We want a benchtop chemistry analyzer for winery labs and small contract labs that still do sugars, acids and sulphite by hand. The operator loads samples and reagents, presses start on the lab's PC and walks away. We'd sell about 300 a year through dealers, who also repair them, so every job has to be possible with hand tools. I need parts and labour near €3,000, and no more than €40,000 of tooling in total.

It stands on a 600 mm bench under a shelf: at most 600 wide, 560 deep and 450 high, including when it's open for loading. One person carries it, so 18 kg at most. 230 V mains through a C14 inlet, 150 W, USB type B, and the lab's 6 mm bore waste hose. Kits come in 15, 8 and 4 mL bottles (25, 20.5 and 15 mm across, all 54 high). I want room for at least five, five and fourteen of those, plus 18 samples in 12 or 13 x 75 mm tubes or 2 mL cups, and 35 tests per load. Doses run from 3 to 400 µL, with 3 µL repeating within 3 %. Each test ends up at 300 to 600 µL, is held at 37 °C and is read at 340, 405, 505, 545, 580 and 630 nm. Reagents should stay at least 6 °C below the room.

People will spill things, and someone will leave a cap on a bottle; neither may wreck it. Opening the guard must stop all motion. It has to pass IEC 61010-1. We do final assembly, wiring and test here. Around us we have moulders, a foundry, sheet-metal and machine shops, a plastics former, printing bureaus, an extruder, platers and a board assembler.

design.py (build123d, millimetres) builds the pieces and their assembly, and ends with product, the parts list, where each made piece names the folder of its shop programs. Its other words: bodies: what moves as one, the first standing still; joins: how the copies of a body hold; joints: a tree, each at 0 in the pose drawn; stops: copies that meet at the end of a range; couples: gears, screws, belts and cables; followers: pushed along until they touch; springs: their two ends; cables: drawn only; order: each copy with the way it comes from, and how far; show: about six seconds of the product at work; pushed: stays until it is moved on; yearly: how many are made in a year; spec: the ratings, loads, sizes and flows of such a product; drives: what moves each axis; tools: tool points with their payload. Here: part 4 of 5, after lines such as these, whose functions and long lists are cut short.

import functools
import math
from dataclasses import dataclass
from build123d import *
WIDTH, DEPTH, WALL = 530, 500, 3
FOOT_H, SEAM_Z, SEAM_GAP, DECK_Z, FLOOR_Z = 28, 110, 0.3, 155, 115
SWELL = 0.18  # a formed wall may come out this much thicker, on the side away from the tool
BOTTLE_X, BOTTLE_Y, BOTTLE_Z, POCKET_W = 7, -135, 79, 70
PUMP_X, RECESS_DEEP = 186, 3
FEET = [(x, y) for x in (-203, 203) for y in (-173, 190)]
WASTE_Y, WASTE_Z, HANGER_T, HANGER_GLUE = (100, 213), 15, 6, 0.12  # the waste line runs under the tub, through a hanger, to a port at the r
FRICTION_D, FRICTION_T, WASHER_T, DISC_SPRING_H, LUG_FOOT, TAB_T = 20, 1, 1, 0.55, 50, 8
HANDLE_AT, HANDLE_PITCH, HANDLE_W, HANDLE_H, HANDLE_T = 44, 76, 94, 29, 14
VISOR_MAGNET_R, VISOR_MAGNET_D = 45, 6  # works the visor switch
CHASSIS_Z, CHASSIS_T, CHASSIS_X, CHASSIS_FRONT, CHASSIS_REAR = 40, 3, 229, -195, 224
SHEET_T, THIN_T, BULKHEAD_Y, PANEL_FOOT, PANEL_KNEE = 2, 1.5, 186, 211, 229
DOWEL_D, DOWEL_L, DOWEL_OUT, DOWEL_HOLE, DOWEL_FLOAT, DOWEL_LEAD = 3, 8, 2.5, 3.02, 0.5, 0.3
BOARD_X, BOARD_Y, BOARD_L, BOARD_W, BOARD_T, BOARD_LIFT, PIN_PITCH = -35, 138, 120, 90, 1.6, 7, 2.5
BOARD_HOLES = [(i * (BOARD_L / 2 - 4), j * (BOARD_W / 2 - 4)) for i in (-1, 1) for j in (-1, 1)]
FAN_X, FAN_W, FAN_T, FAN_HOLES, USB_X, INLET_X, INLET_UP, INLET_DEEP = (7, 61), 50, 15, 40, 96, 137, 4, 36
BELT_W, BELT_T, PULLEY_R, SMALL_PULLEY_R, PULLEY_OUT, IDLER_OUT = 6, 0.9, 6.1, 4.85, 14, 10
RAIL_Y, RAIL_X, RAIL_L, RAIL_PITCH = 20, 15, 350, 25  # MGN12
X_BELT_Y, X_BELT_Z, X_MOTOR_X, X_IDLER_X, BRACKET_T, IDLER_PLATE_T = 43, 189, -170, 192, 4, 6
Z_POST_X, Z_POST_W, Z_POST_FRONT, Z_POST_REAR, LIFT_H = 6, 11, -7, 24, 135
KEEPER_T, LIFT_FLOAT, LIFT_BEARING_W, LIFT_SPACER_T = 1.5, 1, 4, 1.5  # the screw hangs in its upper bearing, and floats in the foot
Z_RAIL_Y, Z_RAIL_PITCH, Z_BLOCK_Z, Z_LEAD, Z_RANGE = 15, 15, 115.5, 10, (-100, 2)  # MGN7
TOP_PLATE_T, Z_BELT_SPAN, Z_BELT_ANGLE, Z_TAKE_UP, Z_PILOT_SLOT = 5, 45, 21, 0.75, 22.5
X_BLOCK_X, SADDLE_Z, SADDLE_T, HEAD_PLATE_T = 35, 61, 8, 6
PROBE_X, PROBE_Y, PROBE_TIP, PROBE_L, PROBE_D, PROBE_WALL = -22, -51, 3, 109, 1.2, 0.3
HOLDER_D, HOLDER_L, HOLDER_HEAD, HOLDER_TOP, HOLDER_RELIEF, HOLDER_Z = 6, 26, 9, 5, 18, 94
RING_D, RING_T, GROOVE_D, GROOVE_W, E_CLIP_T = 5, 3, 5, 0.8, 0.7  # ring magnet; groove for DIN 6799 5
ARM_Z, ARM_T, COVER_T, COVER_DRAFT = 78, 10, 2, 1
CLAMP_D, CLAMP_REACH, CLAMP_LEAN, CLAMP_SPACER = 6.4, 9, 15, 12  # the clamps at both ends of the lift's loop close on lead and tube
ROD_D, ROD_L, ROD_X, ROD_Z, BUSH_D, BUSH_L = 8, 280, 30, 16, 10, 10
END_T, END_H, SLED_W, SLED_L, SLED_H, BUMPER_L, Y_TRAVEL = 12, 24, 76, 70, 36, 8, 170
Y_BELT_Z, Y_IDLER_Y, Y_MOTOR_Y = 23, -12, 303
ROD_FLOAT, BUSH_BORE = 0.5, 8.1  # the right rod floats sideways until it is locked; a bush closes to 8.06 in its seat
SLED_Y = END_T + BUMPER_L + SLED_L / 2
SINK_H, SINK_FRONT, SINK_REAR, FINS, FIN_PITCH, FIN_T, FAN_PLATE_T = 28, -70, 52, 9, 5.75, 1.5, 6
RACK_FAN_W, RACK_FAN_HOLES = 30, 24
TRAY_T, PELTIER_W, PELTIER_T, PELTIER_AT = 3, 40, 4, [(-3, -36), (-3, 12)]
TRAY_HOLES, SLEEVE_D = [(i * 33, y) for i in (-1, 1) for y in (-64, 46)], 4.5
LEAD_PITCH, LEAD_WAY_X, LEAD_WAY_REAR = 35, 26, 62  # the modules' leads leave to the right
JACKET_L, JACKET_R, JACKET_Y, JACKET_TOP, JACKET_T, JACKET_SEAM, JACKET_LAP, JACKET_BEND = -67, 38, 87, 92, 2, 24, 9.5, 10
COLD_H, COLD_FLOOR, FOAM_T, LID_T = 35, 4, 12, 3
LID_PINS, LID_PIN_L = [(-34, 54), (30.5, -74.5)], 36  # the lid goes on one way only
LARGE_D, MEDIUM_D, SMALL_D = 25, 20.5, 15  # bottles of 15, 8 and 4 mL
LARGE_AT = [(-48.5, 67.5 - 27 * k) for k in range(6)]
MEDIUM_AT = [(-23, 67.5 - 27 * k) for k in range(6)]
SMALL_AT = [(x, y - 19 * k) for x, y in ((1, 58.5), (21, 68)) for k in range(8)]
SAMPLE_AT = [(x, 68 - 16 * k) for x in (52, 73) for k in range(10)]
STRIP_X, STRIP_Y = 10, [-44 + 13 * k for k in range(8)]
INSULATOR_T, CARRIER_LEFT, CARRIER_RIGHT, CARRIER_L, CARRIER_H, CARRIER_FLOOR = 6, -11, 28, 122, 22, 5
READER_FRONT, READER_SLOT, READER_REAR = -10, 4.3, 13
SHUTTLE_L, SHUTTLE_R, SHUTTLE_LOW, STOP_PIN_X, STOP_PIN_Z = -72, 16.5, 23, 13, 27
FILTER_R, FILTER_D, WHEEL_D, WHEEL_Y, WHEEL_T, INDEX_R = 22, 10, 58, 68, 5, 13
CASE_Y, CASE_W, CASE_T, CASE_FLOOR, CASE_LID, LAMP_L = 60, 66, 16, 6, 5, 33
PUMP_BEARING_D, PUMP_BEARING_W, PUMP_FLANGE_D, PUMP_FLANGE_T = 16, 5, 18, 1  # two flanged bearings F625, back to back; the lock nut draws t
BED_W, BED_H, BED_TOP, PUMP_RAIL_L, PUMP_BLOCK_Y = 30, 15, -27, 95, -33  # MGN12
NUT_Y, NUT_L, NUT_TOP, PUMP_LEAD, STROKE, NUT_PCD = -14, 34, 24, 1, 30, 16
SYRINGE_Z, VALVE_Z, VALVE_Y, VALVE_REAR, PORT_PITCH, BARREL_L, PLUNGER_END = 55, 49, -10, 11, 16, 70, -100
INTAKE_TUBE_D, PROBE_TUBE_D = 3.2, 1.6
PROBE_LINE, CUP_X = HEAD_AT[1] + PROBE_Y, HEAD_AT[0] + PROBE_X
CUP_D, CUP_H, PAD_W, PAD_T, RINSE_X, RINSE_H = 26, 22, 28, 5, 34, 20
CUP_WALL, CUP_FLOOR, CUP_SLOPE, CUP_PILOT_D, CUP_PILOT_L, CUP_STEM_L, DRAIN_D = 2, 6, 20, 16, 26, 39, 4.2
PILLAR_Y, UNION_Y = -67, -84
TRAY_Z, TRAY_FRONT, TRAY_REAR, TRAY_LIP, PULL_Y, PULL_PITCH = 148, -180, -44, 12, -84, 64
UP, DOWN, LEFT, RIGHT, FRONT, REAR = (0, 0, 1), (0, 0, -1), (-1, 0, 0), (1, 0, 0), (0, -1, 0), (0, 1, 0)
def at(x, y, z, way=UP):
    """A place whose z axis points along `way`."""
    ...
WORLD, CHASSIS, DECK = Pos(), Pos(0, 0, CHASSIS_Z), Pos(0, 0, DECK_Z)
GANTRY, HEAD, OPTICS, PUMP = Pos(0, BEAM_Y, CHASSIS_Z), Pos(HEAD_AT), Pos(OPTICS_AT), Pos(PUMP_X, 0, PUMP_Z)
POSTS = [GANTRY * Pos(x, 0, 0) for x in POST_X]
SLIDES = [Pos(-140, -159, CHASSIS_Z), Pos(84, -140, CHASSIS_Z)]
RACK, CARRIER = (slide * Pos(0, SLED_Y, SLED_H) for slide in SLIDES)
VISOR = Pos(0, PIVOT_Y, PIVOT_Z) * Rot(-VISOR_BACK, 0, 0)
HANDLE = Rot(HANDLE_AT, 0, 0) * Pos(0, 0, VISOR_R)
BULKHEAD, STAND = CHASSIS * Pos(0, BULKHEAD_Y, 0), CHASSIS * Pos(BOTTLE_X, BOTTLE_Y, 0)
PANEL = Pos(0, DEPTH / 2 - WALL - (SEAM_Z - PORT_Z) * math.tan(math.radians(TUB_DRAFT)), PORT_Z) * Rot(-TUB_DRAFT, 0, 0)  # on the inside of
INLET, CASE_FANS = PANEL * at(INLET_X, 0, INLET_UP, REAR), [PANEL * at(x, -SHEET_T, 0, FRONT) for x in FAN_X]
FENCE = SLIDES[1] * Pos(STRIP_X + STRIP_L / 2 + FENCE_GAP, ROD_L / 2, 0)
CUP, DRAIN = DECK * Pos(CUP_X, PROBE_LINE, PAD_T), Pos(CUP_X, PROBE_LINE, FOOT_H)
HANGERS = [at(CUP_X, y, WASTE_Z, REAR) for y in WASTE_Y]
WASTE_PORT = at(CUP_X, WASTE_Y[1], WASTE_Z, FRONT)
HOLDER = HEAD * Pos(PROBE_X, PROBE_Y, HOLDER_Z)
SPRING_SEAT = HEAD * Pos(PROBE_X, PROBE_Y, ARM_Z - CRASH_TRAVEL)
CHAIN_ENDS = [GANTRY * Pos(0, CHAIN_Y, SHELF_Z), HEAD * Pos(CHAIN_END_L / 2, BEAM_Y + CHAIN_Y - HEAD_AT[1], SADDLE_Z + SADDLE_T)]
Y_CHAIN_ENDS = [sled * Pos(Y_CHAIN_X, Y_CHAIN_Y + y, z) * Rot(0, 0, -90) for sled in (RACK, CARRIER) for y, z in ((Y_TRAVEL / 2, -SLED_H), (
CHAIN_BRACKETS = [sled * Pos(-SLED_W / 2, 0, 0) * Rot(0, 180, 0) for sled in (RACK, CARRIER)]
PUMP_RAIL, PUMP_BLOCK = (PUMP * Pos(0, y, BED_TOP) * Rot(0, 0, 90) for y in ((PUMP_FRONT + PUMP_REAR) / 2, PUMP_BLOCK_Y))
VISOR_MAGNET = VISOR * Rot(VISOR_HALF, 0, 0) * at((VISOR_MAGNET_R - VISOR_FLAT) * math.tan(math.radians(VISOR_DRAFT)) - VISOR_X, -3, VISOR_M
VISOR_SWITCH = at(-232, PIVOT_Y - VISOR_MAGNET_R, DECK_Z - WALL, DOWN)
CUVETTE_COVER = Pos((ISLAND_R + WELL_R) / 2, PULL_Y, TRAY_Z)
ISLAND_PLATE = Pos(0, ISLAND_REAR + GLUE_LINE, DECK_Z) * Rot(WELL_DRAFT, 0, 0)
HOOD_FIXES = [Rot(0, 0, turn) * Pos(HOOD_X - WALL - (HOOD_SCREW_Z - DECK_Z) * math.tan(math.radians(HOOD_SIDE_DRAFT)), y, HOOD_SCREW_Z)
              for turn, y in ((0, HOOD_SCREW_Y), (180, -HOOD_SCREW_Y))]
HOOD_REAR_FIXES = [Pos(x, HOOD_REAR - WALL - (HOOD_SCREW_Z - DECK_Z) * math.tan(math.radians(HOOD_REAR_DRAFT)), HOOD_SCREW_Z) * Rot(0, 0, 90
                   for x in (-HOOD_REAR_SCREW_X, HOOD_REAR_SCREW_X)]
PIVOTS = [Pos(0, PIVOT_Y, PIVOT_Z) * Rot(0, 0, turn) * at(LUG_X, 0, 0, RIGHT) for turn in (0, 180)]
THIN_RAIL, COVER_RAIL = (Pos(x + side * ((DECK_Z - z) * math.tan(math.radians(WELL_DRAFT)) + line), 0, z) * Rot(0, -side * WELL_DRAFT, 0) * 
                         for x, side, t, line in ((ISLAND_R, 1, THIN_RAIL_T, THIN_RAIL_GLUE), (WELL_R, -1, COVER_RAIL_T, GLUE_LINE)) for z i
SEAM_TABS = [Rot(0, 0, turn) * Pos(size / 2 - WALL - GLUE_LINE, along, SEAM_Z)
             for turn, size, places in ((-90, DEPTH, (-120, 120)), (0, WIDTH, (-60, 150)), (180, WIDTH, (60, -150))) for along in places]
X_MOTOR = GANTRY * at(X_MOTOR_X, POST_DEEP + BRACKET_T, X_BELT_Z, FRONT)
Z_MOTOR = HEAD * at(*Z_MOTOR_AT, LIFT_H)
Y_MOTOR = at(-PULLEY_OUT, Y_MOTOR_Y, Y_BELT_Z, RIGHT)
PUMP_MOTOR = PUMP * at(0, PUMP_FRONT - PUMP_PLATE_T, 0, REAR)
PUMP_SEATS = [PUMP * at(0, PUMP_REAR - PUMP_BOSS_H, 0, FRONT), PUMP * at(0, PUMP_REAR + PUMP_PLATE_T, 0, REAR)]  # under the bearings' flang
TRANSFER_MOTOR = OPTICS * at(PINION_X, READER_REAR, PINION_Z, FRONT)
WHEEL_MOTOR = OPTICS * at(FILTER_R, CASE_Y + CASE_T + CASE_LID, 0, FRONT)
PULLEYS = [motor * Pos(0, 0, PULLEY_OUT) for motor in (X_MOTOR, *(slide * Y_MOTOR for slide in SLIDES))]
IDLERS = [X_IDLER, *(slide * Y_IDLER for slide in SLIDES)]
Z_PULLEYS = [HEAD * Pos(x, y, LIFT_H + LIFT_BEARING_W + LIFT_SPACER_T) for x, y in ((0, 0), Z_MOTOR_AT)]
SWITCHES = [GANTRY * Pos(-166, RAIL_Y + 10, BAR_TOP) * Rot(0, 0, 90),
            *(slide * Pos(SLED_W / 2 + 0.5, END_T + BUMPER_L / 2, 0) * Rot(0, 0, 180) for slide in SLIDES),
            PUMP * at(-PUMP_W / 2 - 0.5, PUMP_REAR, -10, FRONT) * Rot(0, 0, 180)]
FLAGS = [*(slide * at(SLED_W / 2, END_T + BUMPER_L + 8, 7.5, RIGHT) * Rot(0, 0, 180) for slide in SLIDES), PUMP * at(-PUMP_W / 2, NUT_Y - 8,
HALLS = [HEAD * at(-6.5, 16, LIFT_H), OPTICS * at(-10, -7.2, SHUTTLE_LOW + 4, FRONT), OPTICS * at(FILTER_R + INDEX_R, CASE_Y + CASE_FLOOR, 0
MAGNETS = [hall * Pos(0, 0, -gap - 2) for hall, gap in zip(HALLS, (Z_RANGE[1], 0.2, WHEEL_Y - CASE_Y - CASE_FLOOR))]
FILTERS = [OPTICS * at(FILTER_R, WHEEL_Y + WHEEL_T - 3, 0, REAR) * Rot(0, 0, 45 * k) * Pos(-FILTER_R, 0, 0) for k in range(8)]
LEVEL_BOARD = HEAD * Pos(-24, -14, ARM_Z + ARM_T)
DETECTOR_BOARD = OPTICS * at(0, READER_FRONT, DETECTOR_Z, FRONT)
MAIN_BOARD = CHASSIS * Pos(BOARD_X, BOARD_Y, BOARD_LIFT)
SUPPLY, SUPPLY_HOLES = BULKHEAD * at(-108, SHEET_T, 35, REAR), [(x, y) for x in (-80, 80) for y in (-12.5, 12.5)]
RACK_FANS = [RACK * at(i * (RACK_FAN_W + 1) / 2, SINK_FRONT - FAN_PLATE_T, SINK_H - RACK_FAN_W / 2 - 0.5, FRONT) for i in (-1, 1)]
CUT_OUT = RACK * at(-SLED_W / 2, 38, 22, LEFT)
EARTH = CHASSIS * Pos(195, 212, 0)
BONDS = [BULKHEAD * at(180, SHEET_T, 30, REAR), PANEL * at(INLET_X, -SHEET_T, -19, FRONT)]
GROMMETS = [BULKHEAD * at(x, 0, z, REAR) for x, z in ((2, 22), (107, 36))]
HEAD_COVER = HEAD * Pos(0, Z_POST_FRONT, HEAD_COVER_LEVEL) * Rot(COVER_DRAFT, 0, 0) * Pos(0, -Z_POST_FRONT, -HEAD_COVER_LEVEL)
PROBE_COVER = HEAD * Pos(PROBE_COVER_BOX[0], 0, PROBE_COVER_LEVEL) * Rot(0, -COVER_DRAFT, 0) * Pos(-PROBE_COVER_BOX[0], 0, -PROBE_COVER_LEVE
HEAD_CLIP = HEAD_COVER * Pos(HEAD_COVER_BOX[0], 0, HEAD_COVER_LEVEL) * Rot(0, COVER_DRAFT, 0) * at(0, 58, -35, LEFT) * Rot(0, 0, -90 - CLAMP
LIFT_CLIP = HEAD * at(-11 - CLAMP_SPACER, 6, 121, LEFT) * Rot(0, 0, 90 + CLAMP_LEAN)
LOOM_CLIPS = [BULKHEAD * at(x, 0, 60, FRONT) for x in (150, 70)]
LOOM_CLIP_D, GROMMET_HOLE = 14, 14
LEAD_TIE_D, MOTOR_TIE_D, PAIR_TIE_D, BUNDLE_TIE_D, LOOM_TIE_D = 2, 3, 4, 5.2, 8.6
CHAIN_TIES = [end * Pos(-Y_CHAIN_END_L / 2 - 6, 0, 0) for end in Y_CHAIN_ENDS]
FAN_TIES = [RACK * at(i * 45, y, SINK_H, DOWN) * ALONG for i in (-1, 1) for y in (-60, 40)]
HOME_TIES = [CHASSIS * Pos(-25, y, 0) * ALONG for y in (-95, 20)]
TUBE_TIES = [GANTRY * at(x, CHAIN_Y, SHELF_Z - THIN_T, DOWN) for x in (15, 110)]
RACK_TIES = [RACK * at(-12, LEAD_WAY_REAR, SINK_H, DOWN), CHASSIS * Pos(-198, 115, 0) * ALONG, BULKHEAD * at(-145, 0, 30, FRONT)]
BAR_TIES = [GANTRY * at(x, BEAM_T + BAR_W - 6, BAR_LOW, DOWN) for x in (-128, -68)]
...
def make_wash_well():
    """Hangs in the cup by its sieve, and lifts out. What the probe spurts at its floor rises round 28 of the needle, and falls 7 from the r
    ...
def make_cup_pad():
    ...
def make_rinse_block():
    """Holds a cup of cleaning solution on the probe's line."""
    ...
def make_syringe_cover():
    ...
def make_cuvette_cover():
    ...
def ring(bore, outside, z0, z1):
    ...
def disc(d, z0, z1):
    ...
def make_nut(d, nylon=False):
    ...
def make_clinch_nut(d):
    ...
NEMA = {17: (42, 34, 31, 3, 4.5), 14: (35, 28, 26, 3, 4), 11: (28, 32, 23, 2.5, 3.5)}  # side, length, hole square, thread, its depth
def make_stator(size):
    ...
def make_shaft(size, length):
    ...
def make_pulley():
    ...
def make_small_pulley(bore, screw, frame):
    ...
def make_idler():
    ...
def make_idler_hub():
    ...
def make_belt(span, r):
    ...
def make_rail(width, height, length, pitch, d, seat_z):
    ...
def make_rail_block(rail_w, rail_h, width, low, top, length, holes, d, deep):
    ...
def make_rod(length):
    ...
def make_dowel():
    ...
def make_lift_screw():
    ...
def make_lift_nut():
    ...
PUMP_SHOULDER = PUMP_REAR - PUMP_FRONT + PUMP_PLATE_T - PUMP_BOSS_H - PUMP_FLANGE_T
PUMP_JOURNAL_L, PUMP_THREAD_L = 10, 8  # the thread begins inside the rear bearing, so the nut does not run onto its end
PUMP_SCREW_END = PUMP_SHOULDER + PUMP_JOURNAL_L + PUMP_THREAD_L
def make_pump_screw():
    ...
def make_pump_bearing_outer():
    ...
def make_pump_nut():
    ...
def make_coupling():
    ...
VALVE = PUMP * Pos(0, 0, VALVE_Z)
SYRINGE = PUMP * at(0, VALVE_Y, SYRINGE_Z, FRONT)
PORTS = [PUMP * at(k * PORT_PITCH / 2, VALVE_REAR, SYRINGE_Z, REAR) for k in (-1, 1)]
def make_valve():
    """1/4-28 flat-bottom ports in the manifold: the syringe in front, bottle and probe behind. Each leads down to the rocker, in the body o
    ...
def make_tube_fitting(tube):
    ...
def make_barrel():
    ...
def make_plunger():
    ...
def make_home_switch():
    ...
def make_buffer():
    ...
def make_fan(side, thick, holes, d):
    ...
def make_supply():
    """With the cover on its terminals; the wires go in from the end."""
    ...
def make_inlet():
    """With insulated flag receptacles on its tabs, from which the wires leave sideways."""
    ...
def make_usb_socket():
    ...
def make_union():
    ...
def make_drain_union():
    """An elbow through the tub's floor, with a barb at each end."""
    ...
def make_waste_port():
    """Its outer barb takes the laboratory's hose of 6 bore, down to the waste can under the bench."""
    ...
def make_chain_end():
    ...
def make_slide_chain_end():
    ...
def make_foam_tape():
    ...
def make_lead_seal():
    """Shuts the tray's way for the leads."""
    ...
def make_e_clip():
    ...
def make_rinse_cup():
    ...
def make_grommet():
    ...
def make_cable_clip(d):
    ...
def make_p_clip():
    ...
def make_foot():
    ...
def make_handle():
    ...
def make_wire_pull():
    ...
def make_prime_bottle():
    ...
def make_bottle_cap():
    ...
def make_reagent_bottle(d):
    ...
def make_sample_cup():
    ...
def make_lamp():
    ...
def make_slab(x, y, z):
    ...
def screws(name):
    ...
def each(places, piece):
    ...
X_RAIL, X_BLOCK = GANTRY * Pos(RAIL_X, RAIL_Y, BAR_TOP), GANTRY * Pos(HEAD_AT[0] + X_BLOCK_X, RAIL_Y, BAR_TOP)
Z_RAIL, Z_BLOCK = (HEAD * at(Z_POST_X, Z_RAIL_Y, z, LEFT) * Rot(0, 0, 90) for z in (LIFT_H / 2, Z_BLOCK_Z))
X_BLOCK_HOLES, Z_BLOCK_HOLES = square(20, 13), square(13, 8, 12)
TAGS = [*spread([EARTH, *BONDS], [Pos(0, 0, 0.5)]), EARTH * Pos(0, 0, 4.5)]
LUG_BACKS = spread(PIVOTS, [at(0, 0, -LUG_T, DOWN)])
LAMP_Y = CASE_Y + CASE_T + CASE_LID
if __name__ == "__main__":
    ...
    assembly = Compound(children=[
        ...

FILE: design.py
        VISOR * HANDLE * make_handle(),  # Handle-1
        VISOR_MAGNET * disc(VISOR_MAGNET_D, 0, 3),  # Visor magnet-1
        VISOR_SWITCH * make_slab(14, 5, 4),  # Visor switch-1
        *each(PIVOTS, make_visor_lug()),  # Visor lug
        *each(PIVOTS, ring(5.3, FRICTION_D, 0, FRICTION_T)),  # Friction washer
        *each(spread(PIVOTS, [Pos(0, 0, FRICTION_T + WALL + WASHER_T)]), ring(5.2, 10, 0, DISC_SPRING_H)),  # Disc spring
        *each(LUG_BACKS + spread(PIVOTS, [Pos(0, 0, FRICTION_T + WALL)]), ring(5.3, 10, 0, WASHER_T)),  # Pivot washer
        *each([*spread(LUG_BACKS, [Pos(0, 0, WASHER_T)]), PUMP_SEATS[1] * Pos(0, 0, PUMP_FLANGE_T)], make_nut(5, nylon=True)),  # Lock nut
        *each(SEAM_TABS, make_seam_tab()),  # Seam tab
        ISLAND_PLATE * make_island_plate(),  # Island plate-1
        *each(HOOD_FIXES, make_hood_block()),  # Hood block
        *each(HOOD_REAR_FIXES, make_hood_rear_block()),  # Hood rear block
        *each(grid(FEET, 0), make_foot()),  # Foot
        *each(grid(FEET, FOOT_H + WALL), make_foot_pad()),  # Foot pad
        *each(grid(FEET, CHASSIS_Z), make_clinch_nut(5)),  # Foot nut
        *each(CHASSIS_NUTS, make_clinch_nut(4)),  # Chassis nut

        *each(BULKHEAD_NUTS + PANEL_NUTS + SPILL_NUTS + SHELF_NUTS, make_clinch_nut(3)),  # Sheet nut
        *each(spread(MAIN_BOARD, grid(BOARD_HOLES, UNDER - BOARD_LIFT)), ring(3, 4.2, 0, 10)),  # Standoff
        MAIN_BOARD * make_main_board(),  # Main board-1
        WORLD * make_board_cover(),  # Board cover-1
        CHASSIS * make_drip_tray(),  # Drip tray-1
        CHASSIS * make_rear_dam(),  # Rear dam-1
        *each(spread(END_DOWELS + POST_DOWELS, [Pos(0, 0, -DOWEL_OUT)]), make_dowel()),  # Dowel
        *each([EARTH, *BONDS], ring(4.3, 8, 0, 0.5)),  # Earth washer
        *each(TAGS, ring(4.3, 9, 0, 0.8)),  # Earth tag
        *each(spread(TAGS, [Pos(0, 0, 0.8)]), make_nut(4)),  # Earth nut
        BULKHEAD * make_bulkhead(),  # Bulkhead-1
        *each(GROMMETS, make_grommet()),  # Grommet
        SUPPLY * make_supply(),  # Power supply-1
        PANEL * make_rear_panel(),  # Rear panel-1
        INLET * make_inlet(),  # Mains inlet-1
        PANEL * at(USB_X, -SHEET_T, 0, REAR) * make_usb_socket(),  # USB socket-1
        *each(CASE_FANS, make_fan(FAN_W, FAN_T, FAN_HOLES, 3)),  # Case fan
        DRAIN * Pos(0, 0, -SWELL) * make_drain_union(),  # Drain union-1
        *each(HANGERS, make_drain_hanger()),  # Drain hanger
        WASTE_PORT * make_waste_port(),  # Waste port-1
        *each([DRAIN * Pos(0, 0, WALL), WASTE_PORT * Pos(0, 0, HANGER_T)], make_nut(10)),  # Drain nut
        DECK * Pos(CUP_X, UNION_Y, 0) * make_union(),  # Tube union-1
        DECK * at(CUP_X, UNION_Y, -WALL, DOWN) * make_nut(5),  # Union nut-1
        STAND * make_bottle_stand(),  # Bottle stand-1
        CHASSIS * Pos(CUP_X, PILLAR_Y, 0) * make_pillar(),  # Pillar-1
        *each(spread(SLIDES, [Pos(), Pos(0, ROD_L - END_T, 0)]), make_end_block()),  # End block
        *each(spread(SLIDES, [at(x, 0, ROD_Z, REAR) for x in (-ROD_X, ROD_X)]), make_rod(ROD_L)),  # Slide rod
        *each(spread(SLIDES, [at(-ROD_X, y, ROD_Z, REAR) for y in (END_T, ROD_L - END_T - BUMPER_L)]), ring(ROD_D - 0.25, 14, 0, BUMPER_L)),  # Bumper
        *each(spread(SLIDES, [Pos(0, SLED_Y, 0)]), make_sled()),  # Sled
        *each(spread(SLIDES, [at(x, SLED_Y + y, ROD_Z, REAR) for y in (-SLED_L / 2, SLED_L / 2 - BUSH_L) for x in (-ROD_X, ROD_X)]), ring(BUSH_BORE, BUSH_D + 0.04, 0, BUSH_L)),  # Bush
        *each(CHAIN_BRACKETS, make_chain_bracket()),  # Chain bracket
        *each(Y_CHAIN_ENDS, make_slide_chain_end()),  # Slide chain end
        *each(spread(SLIDES, [Pos(0, SLED_Y, Y_BELT_Z + PULLEY_R + BELT_T)]), make_belt_clamp()),  # Belt clamp
        *each(spread(SLIDES, [Pos(IDLER_OUT, Y_IDLER_Y, 0)]), make_idler_post()),  # Idler post
        *each(spread(SLIDES, [Pos(0, Y_MOTOR_Y, 0)]), make_motor_bracket()),  # Motor bracket
        *each([X_MOTOR, *spread(SLIDES, [Y_MOTOR]), PUMP_MOTOR], make_stator(17)),  # Motor 42
        *each([X_MOTOR, *spread(SLIDES, [Y_MOTOR]), PUMP_MOTOR], make_shaft(17, 24)),  # Rotor 42
        *each(PULLEYS, make_pulley()),  # Pulley
        *each(IDLERS, make_idler_hub()),  # Idler hub
        *each(IDLERS, make_idler()),  # Idler
        *each(spread(SLIDES, [at(0, Y_IDLER_Y, Y_BELT_Z, RIGHT)]), make_belt(Y_MOTOR_Y - Y_IDLER_Y, PULLEY_R)),  # Slide belt
        *each(SWITCHES, make_home_switch()),  # Home switch
        *each(FLAGS, make_flag()),  # Flag
        *each(HALLS, disc(5, 0, 10)),  # Hall switch
        *each(MAGNETS[::2], disc(3, 0, 2)),  # Magnet
        MAGNETS[1] * disc(3, -4, 2),  # Screw magnet-1
        RACK * make_heat_sink(),  # Heat sink-1
        RACK * make_fan_plate(),  # Fan plate-1
        *each(RACK_FANS, make_fan(RACK_FAN_W, 10, RACK_FAN_HOLES, CLEARANCE[2.5])),  # Rack fan
        CUT_OUT * make_slab(20, 7, 4),  # Sink cut-out-1
        RACK * make_rack_tray(),  # Rack tray-1
        *each(spread(RACK, grid(TRAY_HOLES, SINK_H)), ring(3.2, SLEEVE_D, 0, TRAY_T)),  # Tray sleeve
        RACK * make_lead_seal(),  # Lead seal-1
        RACK * make_foam_gasket(),  # Foam gasket-1
        RACK * make_foam_tape(),  # Foam tape-1
        *each(spread(RACK, grid(PELTIER_AT, SINK_H)), make_slab(PELTIER_W, PELTIER_W, PELTIER_T)),  # Peltier module
        RACK * make_cold_block(),  # Cold block-1
        RACK * Pos(LEAD_WAY_X - 6.5, 42, COLD_Z - 2) * make_slab(4, 8, 2),  # Rack thermistor-1
        RACK * make_foam_insert(),  # Foam insert-1
        RACK * make_jacket(),  # Jacket-1
        RACK * make_jacket_wall(),  # Jacket wall-1
        *each(SCREWS["Jacket screw"].behind(JACKET_T), ring(3.2, 7, 0, 1.5)),  # Jacket spacer
        RACK * make_rack_lid(),  # Rack lid-1
        *each(spread(RACK, grid(LID_PINS, JACKET_TOP + LID_T - LID_PIN_L)), disc(DOWEL_D, 0, LID_PIN_L)),  # Lid pin
        RACK * make_sample_row(),  # Sample row-1
        *each(spread(RACK, grid(LARGE_AT, COLD_Z + COLD_FLOOR)), make_reagent_bottle(LARGE_D)),  # Large bottle
        *each(spread(RACK, grid(MEDIUM_AT, COLD_Z + COLD_FLOOR)), make_reagent_bottle(MEDIUM_D)),  # Medium bottle
        *each(spread(RACK, grid(SMALL_AT, COLD_Z + COLD_FLOOR)), make_reagent_bottle(SMALL_D)),  # Small bottle
        *each(spread(RACK, grid(SAMPLE_AT, TRAY_TOP)), make_sample_cup()),  # Sample cup
        CARRIER * make_insulator(),  # Insulator-1
        CARRIER * Pos(STRIP_X, 0, INSULATOR_T - 2) * make_slab(26, 88, 2),  # Heater-1
        CARRIER * make_carrier(),  # Carrier-1
        FENCE * make_fence(),  # Fence-1
        *each(spread(CARRIER, [Pos(STRIP_X, y, INSULATOR_T + CARRIER_FLOOR) for y in STRIP_Y]), make_cuvette_strip()),  # Cuvette strip
        OPTICS * make_reader_front(),  # Reader front-1
        OPTICS * make_reader_back(),  # Reader back-1
        OPTICS * make_shuttle(),  # Shuttle-1
        OPTICS * at(STOP_PIN_X, READER_SLOT - 2.7, STOP_PIN_Z, REAR) * disc(3, 0, 10),  # Stop pin-1
        TRANSFER_MOTOR * make_pinion(),  # Pinion-1
        *each([TRANSFER_MOTOR, WHEEL_MOTOR], make_stator(11)),  # Motor 28
        *each([TRANSFER_MOTOR, WHEEL_MOTOR], make_shaft(11, 17)),  # Rotor 28
        DETECTOR_BOARD * make_detector_board(),  # Detector board-1
        OPTICS * at(0, READER_FRONT, 0, REAR) * disc(5.4, 0, 3.8),  # Photodiode-1
        OPTICS * at(0, READER_REAR, 0, REAR) * make_light_tube(),  # Light tube-1
        *each([OPTICS * at(0, y, 0, REAR) for y in (CASE_Y - 1, LAMP_Y - 3.5)], disc(8.95, 0, 3)),  # Lens
        OPTICS * make_wheel_case(),  # Wheel case-1
        OPTICS * make_wheel_lid(),  # Wheel lid-1
        WHEEL_MOTOR * make_filter_wheel(),  # Filter wheel-1
        *each(FILTERS[:6], disc(FILTER_D, 0, 3)),  # Filter
        OPTICS * make_lamp_house(),  # Lamp house-1
        OPTICS * at(0, LAMP_Y + LAMP_L, 0, REAR) * make_lamp(),  # Lamp-1
        PUMP * make_pump_front(),  # Pump front-1
        PUMP * make_pump_rear(),  # Pump rear-1
        PUMP * make_pump_bed(),  # Pump bed-1
        PUMP_RAIL * make_rail(12, 8, PUMP_RAIL_L, RAIL_PITCH, 3, 3.5),  # Pump rail-1
        PUMP_BLOCK * make_rail_block(12, 8, 27, 3, 13, 46, X_BLOCK_HOLES, 3, 3.5),  # Pump block-1
        PUMP * make_nut_block(),  # Nut block-1
        PUMP * make_plunger_finger(),  # Plunger finger-1
        PUMP_MOTOR * make_coupling(),  # Coupling-1
        PUMP_MOTOR * make_pump_screw(),  # Pump screw-1
        PUMP * at(0, NUT_Y, 0, REAR) * make_pump_nut(),  # Pump nut-1
        *each(PUMP_SEATS, make_pump_bearing_outer()),  # Pump bearing outer
        *each(PUMP_SEATS, ring(5, 8.5, PUMP_FLANGE_T - PUMP_BEARING_W, PUMP_FLANGE_T)),  # Pump bearing inner
        VALVE * make_valve(),  # Valve-1
        PORTS[0] * make_tube_fitting(INTAKE_TUBE_D),  # Tube fitting-1
        PORTS[1] * make_tube_fitting(PROBE_TUBE_D),  # Probe fitting-1
        SYRINGE * make_barrel(),  # Syringe barrel-1
        SYRINGE * make_plunger(),  # Plunger-1
        POSTS[0] * make_left_post(),  # Left post-1
        POSTS[1] * make_middle_post(),  # Middle post-1
        POSTS[2] * make_right_post(),  # Right post-1
        POSTS[1] * make_spill_cover(),  # Spill cover-1
        GANTRY * make_rail_bar(),  # Rail bar-1
        GANTRY * make_beam(),  # Beam-1
        GANTRY * make_shield(),  # Shield-1
        GANTRY * make_x_motor_plate(),  # X motor plate-1
        GANTRY * make_x_idler_plate(),  # X idler plate-1
        GANTRY * make_chain_shelf(),  # Chain shelf-1
        *each(CHAIN_ENDS, make_chain_end()),  # Chain end
        X_RAIL * make_rail(12, 8, RAIL_L, RAIL_PITCH, 3, 3.5),  # X rail-1
        X_BLOCK * make_rail_block(12, 8, 27, 3, 13, 46, X_BLOCK_HOLES, 3, 3.5),  # X block-1
        *each(X_STOPS + PUMP_STOPS, make_buffer()),  # Buffer
        GANTRY * at(X_MOTOR_X, X_BELT_Y, X_BELT_Z, FRONT) * make_belt(X_IDLER_X - X_MOTOR_X, PULLEY_R),  # X belt-1
        HEAD * make_saddle(),  # Saddle-1
        HEAD * Pos(X_BLOCK_X, HEAD_BELT_Y, HEAD_BELT_Z) * make_x_belt_clamp(),  # X belt clamp-1
        HEAD * make_head_plate(),  # Head plate-1
        HEAD * make_z_post(),  # Z post-1
        HEAD * make_z_foot(),  # Z foot-1
        HEAD * make_bearing_keeper(),  # Bearing keeper-1
        HEAD * make_top_plate(),  # Top plate-1
        Z_RAIL * make_rail(7, 4.8, LIFT_H - 2, Z_RAIL_PITCH, 2, 2.5),  # Z rail-1
        Z_BLOCK * make_rail_block(7, 4.8, 17, 1.5, 8, 31, Z_BLOCK_HOLES, 2, 2.5),  # Z block-1
        Z_MOTOR * make_stator(14),  # Motor 35-1
        Z_MOTOR * make_shaft(14, 18),  # Rotor 35-1
        HEAD * make_lift_screw(),  # Lift screw-1
        HEAD * Pos(0, 0, Z_NUT_Z) * make_lift_nut(),  # Lift nut-1
        HEAD * Pos(0, 0, LIFT_H) * ring(5.7, 9, 0, LIFT_BEARING_W),  # Lift bearing outer-1
        HEAD * Pos(0, 0, LIFT_H) * ring(4, 5.6, 0, LIFT_BEARING_W),  # Lift bearing inner-1
        HEAD * Pos(0, 0, LIFT_H + LIFT_BEARING_W) * ring(4.05, 5.5, 0, LIFT_SPACER_T),  # Lift spacer-1
        Z_PULLEYS[0] * make_small_pulley(4, "Screw pulley screw", Z_PULLEYS[0]),  # Screw pulley-1
        Z_PULLEYS[1] * make_small_pulley(5, "Z pulley screw", Z_PULLEYS[1]),  # Z pulley-1
        Z_PULLEYS[0] * Pos(0, 0, 8.3) * Rot(0, 0, Z_BELT_ANGLE) * make_belt(Z_BELT_SPAN, SMALL_PULLEY_R),  # Z belt-1
        HEAD * make_slider(),  # Slider-1
        HEAD * make_probe_arm(),  # Probe arm-1
        HOLDER * make_probe_holder(),  # Probe holder-1
        HOLDER * Pos(0, 0, HOLDER_TOP - RING_T) * ring(RING_D + 0.1, 10, 0, RING_T),  # Ring magnet-1
        SPRING_SEAT * make_probe_spring(),  # Probe spring-1
        HOLDER * Pos(0, 0, GROOVE_Z) * make_e_clip(),  # Holder clip-1
        HEAD * Pos(PROBE_X, PROBE_Y, PROBE_TIP) * make_probe(),  # Probe-1
        LEVEL_BOARD * make_level_board(),  # Level board-1
        HEAD_COVER * make_head_cover(),  # Head cover-1
        PROBE_COVER * make_probe_cover(),  # Probe cover-1
        *each(FAN_TIES + HOME_TIES + TUBE_TIES, make_cable_clip(LEAD_TIE_D)),  # Lead tie
        *each(PUMP_TIES, make_cable_clip(MOTOR_TIE_D)),  # Motor tie
        *each(CHAIN_TIES[2:], make_cable_clip(PAIR_TIE_D)),  # Pair tie
        *each(CHAIN_TIES[:2] + RACK_TIES + BAR_TIES, make_cable_clip(BUNDLE_TIE_D)),  # Bundle tie
        *each(POST_TIES, make_cable_clip(LOOM_TIE_D)),  # Loom tie
        *each([HEAD_CLIP, LIFT_CLIP], make_p_clip()),  # Head clip
        LIFT_CLIP * Pos(0, -CLAMP_REACH, 0) * ring(3.2, 6, -CLAMP_SPACER, 0),  # Clip spacer-1
        *each(SCREWS["Clip screw"].behind(1 + COVER_T) + SCREWS["Lap screw"].behind(2 * JACKET_T), make_nut(3)),  # Small nut
        *each(LOOM_CLIPS, make_cable_clip(LOOM_CLIP_D)),  # Loom clip
        DECK * Pos(CUP_X, PROBE_LINE, 0) * make_cup_pad(),  # Cup pad-1
        CUP * make_wash_cup(),  # Wash cup-1
        CUP * Pos(0, 0, CUP_FLOOR - 0.03) * make_wash_well(),  # Wash well-1
        DECK * Pos(RINSE_X, PROBE_LINE, 0) * make_rinse_block(),  # Rinse block-1
        DECK * Pos(RINSE_X, PROBE_LINE, RINSE_H) * make_rinse_cup(),  # Rinse cup-1
        Pos(BOTTLE_X, BOTTLE_Y, BOTTLE_Z) * make_prime_bottle(),  # Prime bottle-1
        Pos(BOTTLE_X, BOTTLE_Y, BOTTLE_Z) * make_bottle_cap(),  # Bottle cap-1
        DECK * Pos(PUMP_X, 0, -RECESS_DEEP) * make_syringe_cover(),  # Syringe cover-1
        COVER_RAIL * make_cover_rail(),  # Cover rail-1
        THIN_RAIL * make_thin_rail(),  # Thin rail-1
        CUVETTE_COVER * make_cuvette_cover(),  # Cuvette cover-1
        CUVETTE_COVER * Pos(0, 0, 3) * make_wire_pull(),  # Wire pull-1
        *screws("Foot screw"),  # Foot screw
        *screws("Earth screw"),  # Earth screw
        *screws("Bond screw"),  # Bond screw
        *screws("Bulkhead screw"),  # Bulkhead screw
        *screws("Panel screw"),  # Panel screw
        *screws("Supply screw"),  # Supply screw
        *screws("Inlet screw"),  # Inlet screw
        *screws("USB screw"),  # USB screw
        *screws("Case fan screw"),  # Case fan screw
        *screws("Main board screw"),  # Main board screw
        *screws("Stand screw"),  # Stand screw
        *screws("Pillar screw"),  # Pillar screw
        *screws("Post screw"),  # Post screw
        *screws("End block screw"),  # End block screw
        *screws("Rod set screw"),  # Rod set screw
        *screws("Idler post screw"),  # Idler post screw
        *screws("Idler screw"),  # Idler screw
        *screws("Motor bracket screw"),  # Motor bracket screw
        *screws("Slide motor screw"),  # Slide motor screw
        *screws("Pulley set screw"),  # Pulley set screw
        *screws("Belt clamp screw"),  # Belt clamp screw
        *screws("Switch screw"),  # Switch screw
        *screws("Flag screw"),  # Flag screw
        *screws("Chain bracket screw"),  # Chain bracket screw
        *screws("Slide chain screw"),  # Slide chain screw
        *screws("Sink screw"),  # Sink screw
        *screws("Tray screw"),  # Tray screw
        *screws("Cold block screw"),  # Cold block screw
        *screws("Sample row screw"),  # Sample row screw
        *screws("Fan plate screw"),  # Fan plate screw
        *screws("Rack fan screw"),  # Rack fan screw
        *screws("Insulator screw"),  # Insulator screw
        *screws("Carrier screw"),  # Carrier screw
        *screws("Pump plate screw"),  # Pump plate screw
        *screws("Pump motor screw"),  # Pump motor screw
        *screws("Pump bed screw"),  # Pump bed screw
        *screws("Pump rail screw"),  # Pump rail screw
        *screws("Nut block screw"),  # Nut block screw
        *screws("Coupling screw"),  # Coupling screw
        *screws("Lead nut screw"),  # Lead nut screw
        *screws("Finger screw"),  # Finger screw
        *screws("Plunger screw"),  # Plunger screw
        *screws("Valve screw"),  # Valve screw
        *screws("Reader screw"),  # Reader screw
        *screws("Reader joint screw"),  # Reader joint screw
        *screws("Transfer motor screw"),  # Transfer motor screw
        *screws("Pinion screw"),  # Pinion screw
        *screws("Detector screw"),  # Detector screw
        *screws("Wheel case screw"),  # Wheel case screw
        *screws("Wheel lid screw"),  # Wheel lid screw
        *screws("Wheel motor screw"),  # Wheel motor screw
        *screws("Wheel screw"),  # Wheel screw
        *screws("Lamp house screw"),  # Lamp house screw
        *screws("Lamp screw"),  # Lamp screw
        *screws("Spill cover screw"),  # Spill cover screw
        *screws("Ledge screw"),  # Ledge screw
        *screws("Board cover screw"),  # Board cover screw
        *screws("Island screw"),  # Island screw
        *screws("Bar screw"),  # Bar screw
        *screws("Beam screw"),  # Beam screw
        *screws("X rail screw"),  # X rail screw
        *screws("X bracket screw"),  # X bracket screw
        *screws("X motor screw"),  # X motor screw
        *screws("Shield screw"),  # Shield screw
        *screws("Saddle screw"),  # Saddle screw
        *screws("X clamp screw"),  # X clamp screw
        *screws("Head plate screw"),  # Head plate screw
        *screws("Lock screw"),  # Lock screw
        *screws("Z post screw"),  # Z post screw
        *screws("Z rail screw"),  # Z rail screw
        *screws("Z foot screw"),  # Z foot screw
        *screws("Top plate screw"),  # Top plate screw
        *screws("Z motor screw"),  # Z motor screw
        *screws("Screw pulley screw"),  # Screw pulley screw
        *screws("Z pulley screw"),  # Z pulley screw
        *screws("Slider screw"),  # Slider screw
        *screws("Arm screw"),  # Arm screw
        *screws("Tub screw"),  # Tub screw
        *screws("Jacket screw"),  # Jacket screw
        *screws("Lap screw"),  # Lap screw
        *screws("Wall screw"),  # Wall screw
        *screws("Fence screw"),  # Fence screw
        *screws("Cup screw"),  # Cup screw
        *screws("Shelf screw"),  # Shelf screw
        *screws("Chain screw"),  # Chain screw
        *screws("Clip screw"),  # Clip screw
        *screws("Lift clip screw"),  # Lift clip screw
        *screws("Level board screw"),  # Level board screw
        *screws("Probe cover screw"),  # Probe cover screw
        *screws("Head cover screw"),  # Head cover screw
        *screws("Handle screw"),  # Handle screw
        *screws("Pivot screw"),  # Pivot screw
        *screws("Hood screw"),  # Hood screw
        *screws("Hood rear screw"),  # Hood rear screw
        *screws("Pull screw"),  # Pull screw
    ])

# ---------------------------------------------------------------- product
def n(name, *numbers):
    """Names of copies: those numbered, or all screws of that name, or the only one."""
    return [f"{name}-{k}" for k in numbers or range(1, len(SCREWS[name].places) + 1 if name in SCREWS else 2)]


def upto(name, last, first=1):
    return n(name, *range(first, last + 1))


def named(*names):
    return [copy for name in names for copy in n(name)]


def share(name, k, of=2):
    """The k-th of equal shares of a set of screws."""
    many = len(SCREWS[name].places) // of
    return upto(name, many * k, many * (k - 1) + 1)


def made(name, material, finish, **more):
    return {name: {"folder": name.lower().replace(" ", "_"), "material": material, "finish": finish, **more}}


def bought(what, finish, material, grams, threads=(), **more):
    return {"bought": what, "finish": finish, "material": material, "grams": grams, "threads": list(threads), **more}


def thread(d, a, b, male=False, pitch=None):
    return {"male": male, "d": d, "pitch": pitch or PITCH[d], "from": list(a), "to": list(b)}


def tapped(places, d, deep):
    return [thread(d, p.position, (p * Pos(0, 0, -deep)).position) for p in places]


def stepper(size, rating, stator, rotor):
    _, _, holes, d, deep = NEMA[size]
    what = f"hybrid stepper motor NEMA {size}, 1.8 deg, {rating}"
    return {f"Motor {NEMA[size][0]}": bought(what, "#2b2c30 paint", "steel", stator, tapped(square(holes, 0), d, deep)), f"Rotor {NEMA[size][0]}": bought(what, "steel", "steel", rotor)}


ALU, SHEET_ALU, POM = "aluminium 6061-T6", "aluminium 5052-H32", "acetal (POM)"
SHELL, PALE, BLUE, BLACK = "#d5d2cb plastic", "#d5d2cb paint", "#0a5fd6 anodised aluminium", "#1b1b1e anodised aluminium"
SMOKE, DARK_SMOKE = "#4a2408 clear", "#24140a translucent plastic"
JET, WHITE, STAINLESS = "black plastic", "white plastic", "stainless steel"
X_GUIDE, Z_GUIDE, PUMP_GUIDE = "linear guide MGN12H, rail 350 mm", "linear guide MGN7H, rail 133 mm", "linear guide MGN12H, preloaded Z1, rail 95 mm"
LIFT_SET, PUMP_SET = "lead screw 5 x 10 with bronze nut, ends turned to 4", "lead screw T8 x 1 with a sprung two-part anti-backlash nut, ends turned to 5"
PUMP_BEARING = "flanged ball bearing F625ZZ, 5 x 16 x 5, flange 18 x 1"
IDLER, GLASS_SYRINGE, SQUARE_BOTTLE = "toothed idler GT2 20 teeth on two ball bearings", "glass syringe 500 uL, 30 mm stroke, PTFE piston, 1/4-28", "square bottle 250 mL with 38 mm cap"

PIECES = {}
for names, material, finish in [
        (["Tub", "Deck"], "ABS V0", SHELL),  # they close the mains bay
        (["Hood", "Visor lug", "Hood block", "Hood rear block", "Seam tab", "Island plate", "Cover rail", "Thin rail", "Foot pad", "Cup pad", "Rinse block"], "ABS", SHELL),
        (["Drip tray", "Rear dam", "Drain hanger", "Jacket", "Jacket wall", "Rack tray", "Head cover", "Probe cover"], "ABS", SHELL),
        (["Visor", "Cuvette cover"], "acrylic", DARK_SMOKE),
        (["Rack lid", "Syringe cover"], "acrylic", SMOKE),
        (["Wash cup", "Wash well", "Cuvette strip"], "acrylic", "clear"),
        (["Chassis", "Motor bracket", "Bottle stand", "Belt clamp", "X belt clamp", "Flag", "Board cover", "Bearing keeper"], SHEET_ALU, "aluminium"),
        (["Bulkhead", "Rear panel", "Shield"], SHEET_ALU, PALE),
        (["Spill cover", "Chain shelf"], SHEET_ALU, "#333338 paint"),
        (["Fence"], SHEET_ALU, BLACK),
        (["Beam", "Rail bar", "Left post", "Middle post", "Right post", "X motor plate", "X idler plate", "Head plate", "Z post", "Saddle"], ALU, BLUE),
        (["End block", "Sled", "Idler post", "Pillar", "Cold block", "Fan plate", "Pump front", "Pump rear", "Pump bed", "Nut block", "Plunger finger"], ALU, "aluminium"),
        (["Carrier", "Reader front", "Reader back", "Light tube", "Wheel case", "Wheel lid", "Filter wheel", "Lamp house", "Top plate", "Slider", "Probe arm"], ALU, BLACK),
        (["Heat sink", "Chain bracket"], "aluminium 6063-T6", "aluminium"),
        (["Insulator", "Shuttle", "Z foot"], POM, JET),
        (["Sample row", "Probe holder"], "ABS", JET),
        (["Pinion"], "brass C360", "brass"),
        (["Probe"], "stainless steel 316", STAINLESS),
        (["Probe spring"], "stainless steel 304", STAINLESS),
        (["Foam insert", "Foam gasket"], "foam", "#2a2a2c plastic"),
        (["Main board", "Level board", "Detector board"], "FR4", "green")]:
    for name in names:
        PIECES |= made(name, material, finish)
for name, s in SCREWS.items():
    PIECES[name] = {"bought": f"{s.kind} M{s.d}x{s.length}", "finish": STAINLESS}
PIECES |= stepper(17, "0.3 N m, 1.2 A", 222, 8) | stepper(14, "0.12 N m, 0.7 A", 124, 6) | stepper(11, "0.06 N m, 0.67 A", 104, 6) | {
    "Handle": bought("bow handle 76 mm, M4 inserts", "#26262b plastic", "PA6-GF30", 20, tapped(grid([(-HANDLE_PITCH / 2, 0), (HANDLE_PITCH / 2, 0)], 9), 4, 9)),
    "Friction washer": bought("friction washer of bonded cork 5.3 x 20 x 1", "#3a3028 plastic", "cork", 0.2),
    "Disc spring": bought("disc spring DIN 2093 A 10, 325 N at 0.55 mm", STAINLESS, "stainless spring steel 301", 0.2),
    "Pivot washer": {"bought": "ISO7089 M5"},
    "Lock nut": {"bought": "ISO7040 M5"},
    "Foot": bought("rubber foot 25 x 28 with steel washer", "black rubber", "rubber", 14),
    "Foot nut": {"bought": "CLINCH M5"},
    "Chassis nut": {"bought": "CLINCH M4"},
    "Sheet nut": {"bought": "CLINCH M3"},
    "Standoff": {"bought": "STANDOFF M3x10"},
    "Earth washer": bought("serrated lock washer DIN 6798 A 4.3", "zinc steel", "steel", 0.1),
    "Earth tag": bought("ring terminal M4", "tin", "copper", 0.3),
    "Earth nut": {"bought": "ISO4032 M4"},
    "Grommet": bought("cable grommet 10 x 14 x 2", "black rubber", "rubber", 1),
    **{name: bought(f"cable tie on an adhesive base, closed to {d} mm", WHITE, "PA6", 0.2)
       for name, d in (("Lead tie", LEAD_TIE_D), ("Motor tie", MOTOR_TIE_D), ("Pair tie", PAIR_TIE_D), ("Bundle tie", BUNDLE_TIE_D), ("Loom tie", LOOM_TIE_D))},
    "Loom clip": bought("adhesive cable clip 14 mm", WHITE, "PA6", 0.4),
    "Power supply": bought("enclosed power supply with mains filter and terminal cover, 100-250 V AC, 24 V 8.4 A 200 W", "aluminium", "aluminium", 470, tapped(grid(SUPPLY_HOLES, 6), 3, 6)),
    "Mains inlet": bought("IEC C14 mains inlet with fuse T3.15 A and two-pole switch, 250 V", JET, "PA6 V0", 35),
    "USB socket": bought("panel socket USB type B with lead", JET, "PVC", 15, tapped(grid([(0, -13), (0, 13)], 0), 3, 6)),
    "Case fan": bought("fan 50 x 15, 24 V 1.5 W, 5.5 L/s, M3 inserts", JET, "PBT", 28, tapped(square(FAN_HOLES, FAN_T), 3, FAN_T)),
    **{name: bought(f"barbed bulkhead {kind} M10 for hose of 6 bore", WHITE, "PP", 4, [thread(10, (0, 0, 0), (0, 0, 13), True, 1.5)]) for name, kind in (("Drain union", "elbow"), ("Waste port", "union"))},
    "Drain nut": {"bought": "ISO4035 M10"},
    "Dowel": {"bought": f"ISO2338 {DOWEL_D}x{DOWEL_L}"},
    "Lid pin": {"bought": f"ISO2338 {DOWEL_D}x{LID_PIN_L}", "finish": STAINLESS},
    "Visor magnet": {"bought": f"MAGNET {VISOR_MAGNET_D}x3"},
    "Visor switch": bought("reed switch in a flat pack, normally open, 0.5 A, with lead", JET, "PA6", 2),
    "Chain end": bought("end bracket of a cable chain 10 x 10, R28", JET, "PA6", 2),
    "Slide chain end": bought("end bracket of a cable chain 7 x 7, R18", JET, "PA6", 1),
    "Head clip": bought("screw-on cable clamp 6.4 mm", JET, "PA6", 0.4),
    "Clip spacer": bought("spacer sleeve 3.2 x 6 x 12", "aluminium", "aluminium", 0.7),
    "Tray sleeve": bought("spacer sleeve 3.2 x 4.5 x 3", STAINLESS, "stainless steel 303", 0.2),
    "Lift spacer": bought("spacer ring 4 x 5.5 x 1.5", "steel", "steel", 0.1),
    "Foam tape": bought("self-adhesive closed-cell foam tape 33 x 1.4", "#2a2a2c plastic", "foam", 2),
    "Lead seal": bought("bead of one-part polyurethane sealant", "#e8e2d0 rubber", "polyurethane", 0.1),
    "Small nut": {"bought": "ISO4032 M3"},
    "Jacket spacer": bought("self-adhesive nylon spacer 3.2 x 7 x 1.5", WHITE, "PA6", 0.1),
    "Ring magnet": bought("ring magnet 10 x 5 x 3", "nickel", "steel", 1.3),
    "Holder clip": {"bought": f"DIN6799 {GROOVE_D}", "finish": STAINLESS},
    "Rinse cup": bought("cup 1.2 mL with flange", WHITE, "PP", 1, prop=True),
    "Sink cut-out": bought("bimetal thermostat, opens at 65 C, 5 A", WHITE, "PBT", 2),
    "Tube union": bought("barbed bulkhead union M5 for tube of 1.6 bore", WHITE, "PP", 1, [thread(5, (0, 0, 0), (0, 0, -9), True)]),
    "Union nut": {"bought": "ISO4032 M5"},
    **{name: bought(f"flangeless fitting 1/4-28 with ferrule for tube of {size} inch", "#d8c9a8 plastic", "PEEK", 0.5, [thread(6.35, (0, 0, 0), (0, 0, -6), True, 0.907)])
       for name, size in (("Tube fitting", "1/8"), ("Probe fitting", "1/16"))},
    "Slide rod": bought("hardened ground shaft 8 h6 x 280", "steel", "steel", 110),
    "Pump rail": bought(PUMP_GUIDE, "steel", "steel", 62),
    "Pump block": bought(PUMP_GUIDE, "steel", "steel", 54, tapped(X_BLOCK_HOLES, 3, 3.5)),
    "Bumper": bought("rubber stop ring 8 x 14 x 8", "black rubber", "rubber", 1),
    "Bush": bought("polymer plain bearing 8 x 10 x 10, E10 when pressed in", "#d9c36a plastic", "PA6", 0.4),
    "Pulley": bought("timing pulley GT2 20 teeth, bore 5", "aluminium", "aluminium", 6, [thread(3, (8, 0, -7), (2.5, 0, -7))]),
    "Screw pulley": bought("timing pulley GT2 16 teeth, bore 4", "aluminium", "aluminium", 3, [thread(3, (-6.4, 0, 2.5), (-2, 0, 2.5))]),
    "Z pulley": bought("timing pulley GT2 16 teeth, bore 5", "aluminium", "aluminium", 3, [thread(3, (6.4, 0, 2.5), (2.5, 0, 2.5))]),
    "Idler hub": bought(IDLER, "steel", "steel", 4),
    "Idler": bought(IDLER, "aluminium", "aluminium", 3),
    # Slide belts and X belt are threaded in, and both their ends lie under the clamp; they are drawn as closed loops
    "Slide belt": bought("open-ended timing belt GT2 6, cut to 670", "black rubber", "rubber", 6),
    "X belt": bought("open-ended timing belt GT2 6, cut to 764", "black rubber", "rubber", 7),
    "Z belt": bought("endless timing belt GT2 6 x 122", "black rubber", "rubber", 1),
    "Home switch": bought("slotted optical switch 5 V with lead", JET, "PC", 2),
    "Hall switch": bought("Hall switch 5 V in a 5 x 10 barrel, with lead", JET, "PBT", 1),
    "Magnet": {"bought": "MAGNET 3x2"},
    "Screw magnet": bought("sensor magnet in a threaded sleeve M3 x 6 with nylon locking patch", STAINLESS, "stainless steel 303", 0.3, [thread(3, (0, 0, 2), (0, 0, -4), True)]),
    "Rack fan": bought("fan 30 x 10, 24 V 1.2 W, 2 L/s", JET, "PBT", 9),
    "Peltier module": bought("thermoelectric module 40 x 40, 199 couples, 24 V 2 A, sealed", WHITE, "ceramic", 22),
    "Rack thermistor": bought("NTC thermistor 10k, surface type", JET, "epoxy", 0.3),
    "Large bottle": bought("reagent bottle 15 mL", "clear", "HDPE", 4, prop=True),
    "Medium bottle": bought("reagent bottle 8 mL", "clear", "HDPE", 3, prop=True),
    "Small bottle": bought("reagent bottle 4 mL", "clear", "HDPE", 2, prop=True),
    "Sample cup": bought("sample cup 2 mL", "clear", "PS", 1, prop=True),
    "Heater": bought("foil heater 24 V 15 W with thermistor, thermostat and thermal fuse", "#b5542b plastic", "polyimide", 6),
    "Stop pin": {"bought": "ISO2338 3x10"},
    "Photodiode": bought("UV-enhanced silicon photodiode TO-18", "steel", "steel", 0.4),
    "Lens": bought("fused silica lens 9 mm", "clear", "glass", 0.4),
    "Filter": bought("interference filter 10 x 3 (340, 405, 505, 545, 580, 630 nm)", "#7a3fa0 clear", "glass", 0.6),
    "Lamp": bought("halogen lamp 12 V 10 W G4 in a ceramic holder", "clear", "glass", 6),
    "Coupling": bought("flexible beam coupling 5 x 5", "aluminium", "aluminium", 9, [thread(3, (8, 0, z), (2.5, 0, z)) for z in (17, 28)]),
    "Pump screw": bought(PUMP_SET, "steel", "steel", 33, [thread(5, (0, 0, PUMP_SHOULDER + PUMP_JOURNAL_L), (0, 0, PUMP_SCREW_END), True)]),
    "Pump nut": bought(PUMP_SET, "brass", "brass", 11),
    "Pump bearing outer": bought(PUMP_BEARING, "steel", "steel", 4),
    "Pump bearing inner": bought(PUMP_BEARING, "steel", "steel", 1.4),
    "Valve": bought("three-way solenoid valve on a PEEK manifold, 24 V 2 W", "#4b4d52 plastic", "PEEK", 40,
                    [thread(6.35, port.position, (port * Pos(0, 0, -6)).position, pitch=0.907) for port in inside(VALVE, [SYRINGE, *PORTS])]),
    "Syringe barrel": bought(GLASS_SYRINGE, "clear", "glass", 12, [thread(6.35, (0, 0, 0), (0, 0, -6), True, 0.907)]),
    "Plunger": bought(GLASS_SYRINGE, STAINLESS, "stainless steel 316", 8, tapped([Pos(0, 0, VALVE_Y - PLUNGER_END)], 3, 6)),
    "X rail": bought(X_GUIDE, "steel", "steel", 228),
    "X block": bought(X_GUIDE, "steel", "steel", 54, tapped(X_BLOCK_HOLES, 3, 3.5)),
    "Z rail": bought(Z_GUIDE, "blackened steel", "steel", 29),
    "Z block": bought(Z_GUIDE, "steel", "steel", 15, tapped(Z_BLOCK_HOLES, 2, 2.5)),
    "Buffer": bought("polyurethane buffer 7 x 8 on an M3 stud", JET, "PA6", 1, [thread(3, (0, 0, 0), (0, 0, -5), True)]),
    "Lift screw": bought(LIFT_SET, STAINLESS, "stainless steel 303", 21),
    "Lift nut": bought(LIFT_SET, "brass", "phosphor bronze", 3),
    "Lift bearing outer": {"bought": "BEARING 684"},
    "Lift bearing inner": {"bought": "BEARING 684"},
    "Prime bottle": bought(SQUARE_BOTTLE, "clear", "PETG", 45),
    "Bottle cap": bought(SQUARE_BOTTLE, WHITE, "HDPE", 12),
    "Wire pull": bought("wire pull 64 mm, tapped M3", "chrome", "steel", 13, tapped(grid([(0, -PULL_PITCH / 2), (0, PULL_PITCH / 2)], 7), 3, 7)),
}

VESSELS = upto("Large bottle", len(LARGE_AT)) + upto("Medium bottle", len(MEDIUM_AT)) + upto("Small bottle", len(SMALL_AT))
CUPS, STRIPS = upto("Sample cup", len(SAMPLE_AT)), upto("Cuvette strip", len(STRIP_Y))
TIES = {  # by what they stick on
    "Rack tray-1": upto("Lead tie", 4) + n("Bundle tie", 3), "Chassis-1": n("Lead tie", 5, 6) + n("Pair tie", 1) + n("Bundle tie", 1, 4), "Chain shelf-1": n("Lead tie", 7, 8),
    "Chain bracket-1": n("Bundle tie", 2), "Chain bracket-2": n("Pair tie", 2), "Bulkhead-1": n("Bundle tie", 5) + upto("Loom clip", 2), "Rail bar-1": n("Bundle tie", 6, 7), "Middle post-1": upto("Loom tie", 2),
    "Pump front-1": n("Motor tie", 1), "Pump rear-1": n("Motor tie", 2)}


def sled(k):
    return (n("Sled", k) + upto("Bush", 4 * k, 4 * k - 3) + n("Belt clamp", k) + share("Belt clamp screw", k) + n("Flag", k) + n("Flag screw", k)
            + n("Chain bracket", k) + share("Chain bracket screw", k) + n("Slide chain end", 2 * k) + share("Slide chain screw", 2 * k, 4))


def belt_wheels(name, k):
    return {f"{name} motor": n("Rotor 42", k) + n("Pulley", k) + n("Pulley set screw", k), f"{name} idler": n("Idler", k)}


BODIES = {
    "frame": n("Chassis"),
    "visor": named("Visor", "Handle", "Handle screw", "Visor magnet"),
    "carriage": named("X block", "Saddle", "X belt clamp", "Head plate", "Z post", "Z foot", "Bearing keeper", "Top plate", "Z rail", "Motor 35", "Lift bearing outer", "Z belt", "Head cover", "Hall switch", "Head clip", "Small nut", "Clip screw",
                      "Saddle screw", "X clamp screw", "Head plate screw", "Lock screw", "Z post screw", "Z rail screw", "Z foot screw", "Top plate screw", "Z motor screw", "Head cover screw")
    + n("Chain end", 2) + share("Chain screw", 2),
    "lift": named("Z block", "Slider", "Lift nut", "Magnet", "Probe arm", "Probe spring", "Level board", "Probe cover",
                  "Slider screw", "Arm screw", "Level board screw", "Probe cover screw", "Clip spacer", "Lift clip screw") + n("Head clip", 2),
    "probe": named("Probe holder", "Probe", "Ring magnet", "Holder clip"),
    "lift screw": named("Lift screw", "Lift bearing inner", "Lift spacer", "Screw pulley", "Screw pulley screw"),
    "lift motor": named("Rotor 35", "Z pulley", "Z pulley screw"),
    "rack": sled(1) + VESSELS + CUPS + TIES["Rack tray-1"] + TIES["Chain bracket-1"] + upto("Tray sleeve", 4) + n("Small nut", 2, 3) + upto("Lid pin", 2) + upto("Rack fan", 2) + upto("Peltier module", 2) + named(
        "Heat sink", "Sink cut-out", "Fan plate", "Rack tray", "Cold block", "Rack thermistor", "Foam insert", "Jacket", "Jacket wall", "Rack lid", "Sample row",
        "Foam gasket", "Foam tape", "Lead seal", "Sink screw", "Tray screw", "Cold block screw", "Sample row screw", "Fan plate screw", "Rack fan screw", "Jacket spacer", "Jacket screw", "Lap screw"),
    "carrier": sled(2) + STRIPS[:-1] + TIES["Chain bracket-2"] + named("Insulator", "Heater", "Carrier", "Insulator screw", "Carrier screw"),
    "strip": STRIPS[-1:],
    "shuttle": named("Shuttle", "Screw magnet"),
    "transfer motor": named("Rotor 28", "Pinion", "Pinion screw"),
    "filter wheel": n("Rotor 28", 2) + n("Magnet", 2) + upto("Filter", 6) + named("Filter wheel", "Wheel screw"),
    "syringe": n("Flag", 3) + n("Flag screw", 3) + named("Pump block", "Nut block screw", "Nut block", "Pump nut", "Plunger finger", "Plunger", "Lead nut screw", "Finger screw", "Plunger screw"),
    "pump motor": n("Rotor 42", 4) + n("Lock nut", 3) + upto("Pump bearing inner", 2) + named("Coupling", "Coupling screw", "Pump screw"),
    **belt_wheels("carriage", 1), **belt_wheels("rack", 2), **belt_wheels("carrier", 3),
}


def joined(copies, to, how):
    return [[copy, to, how] for copy in copies]


def dowels(k):
    """One in each end block, two in each post."""
    return n("Dowel", k) if k <= len(END_DOWELS) else n("Dowel", 2 * k - 5, 2 * k - 4)


DOWELLED = upto("End block", 4) + named("Left post", "Middle post", "Right post")
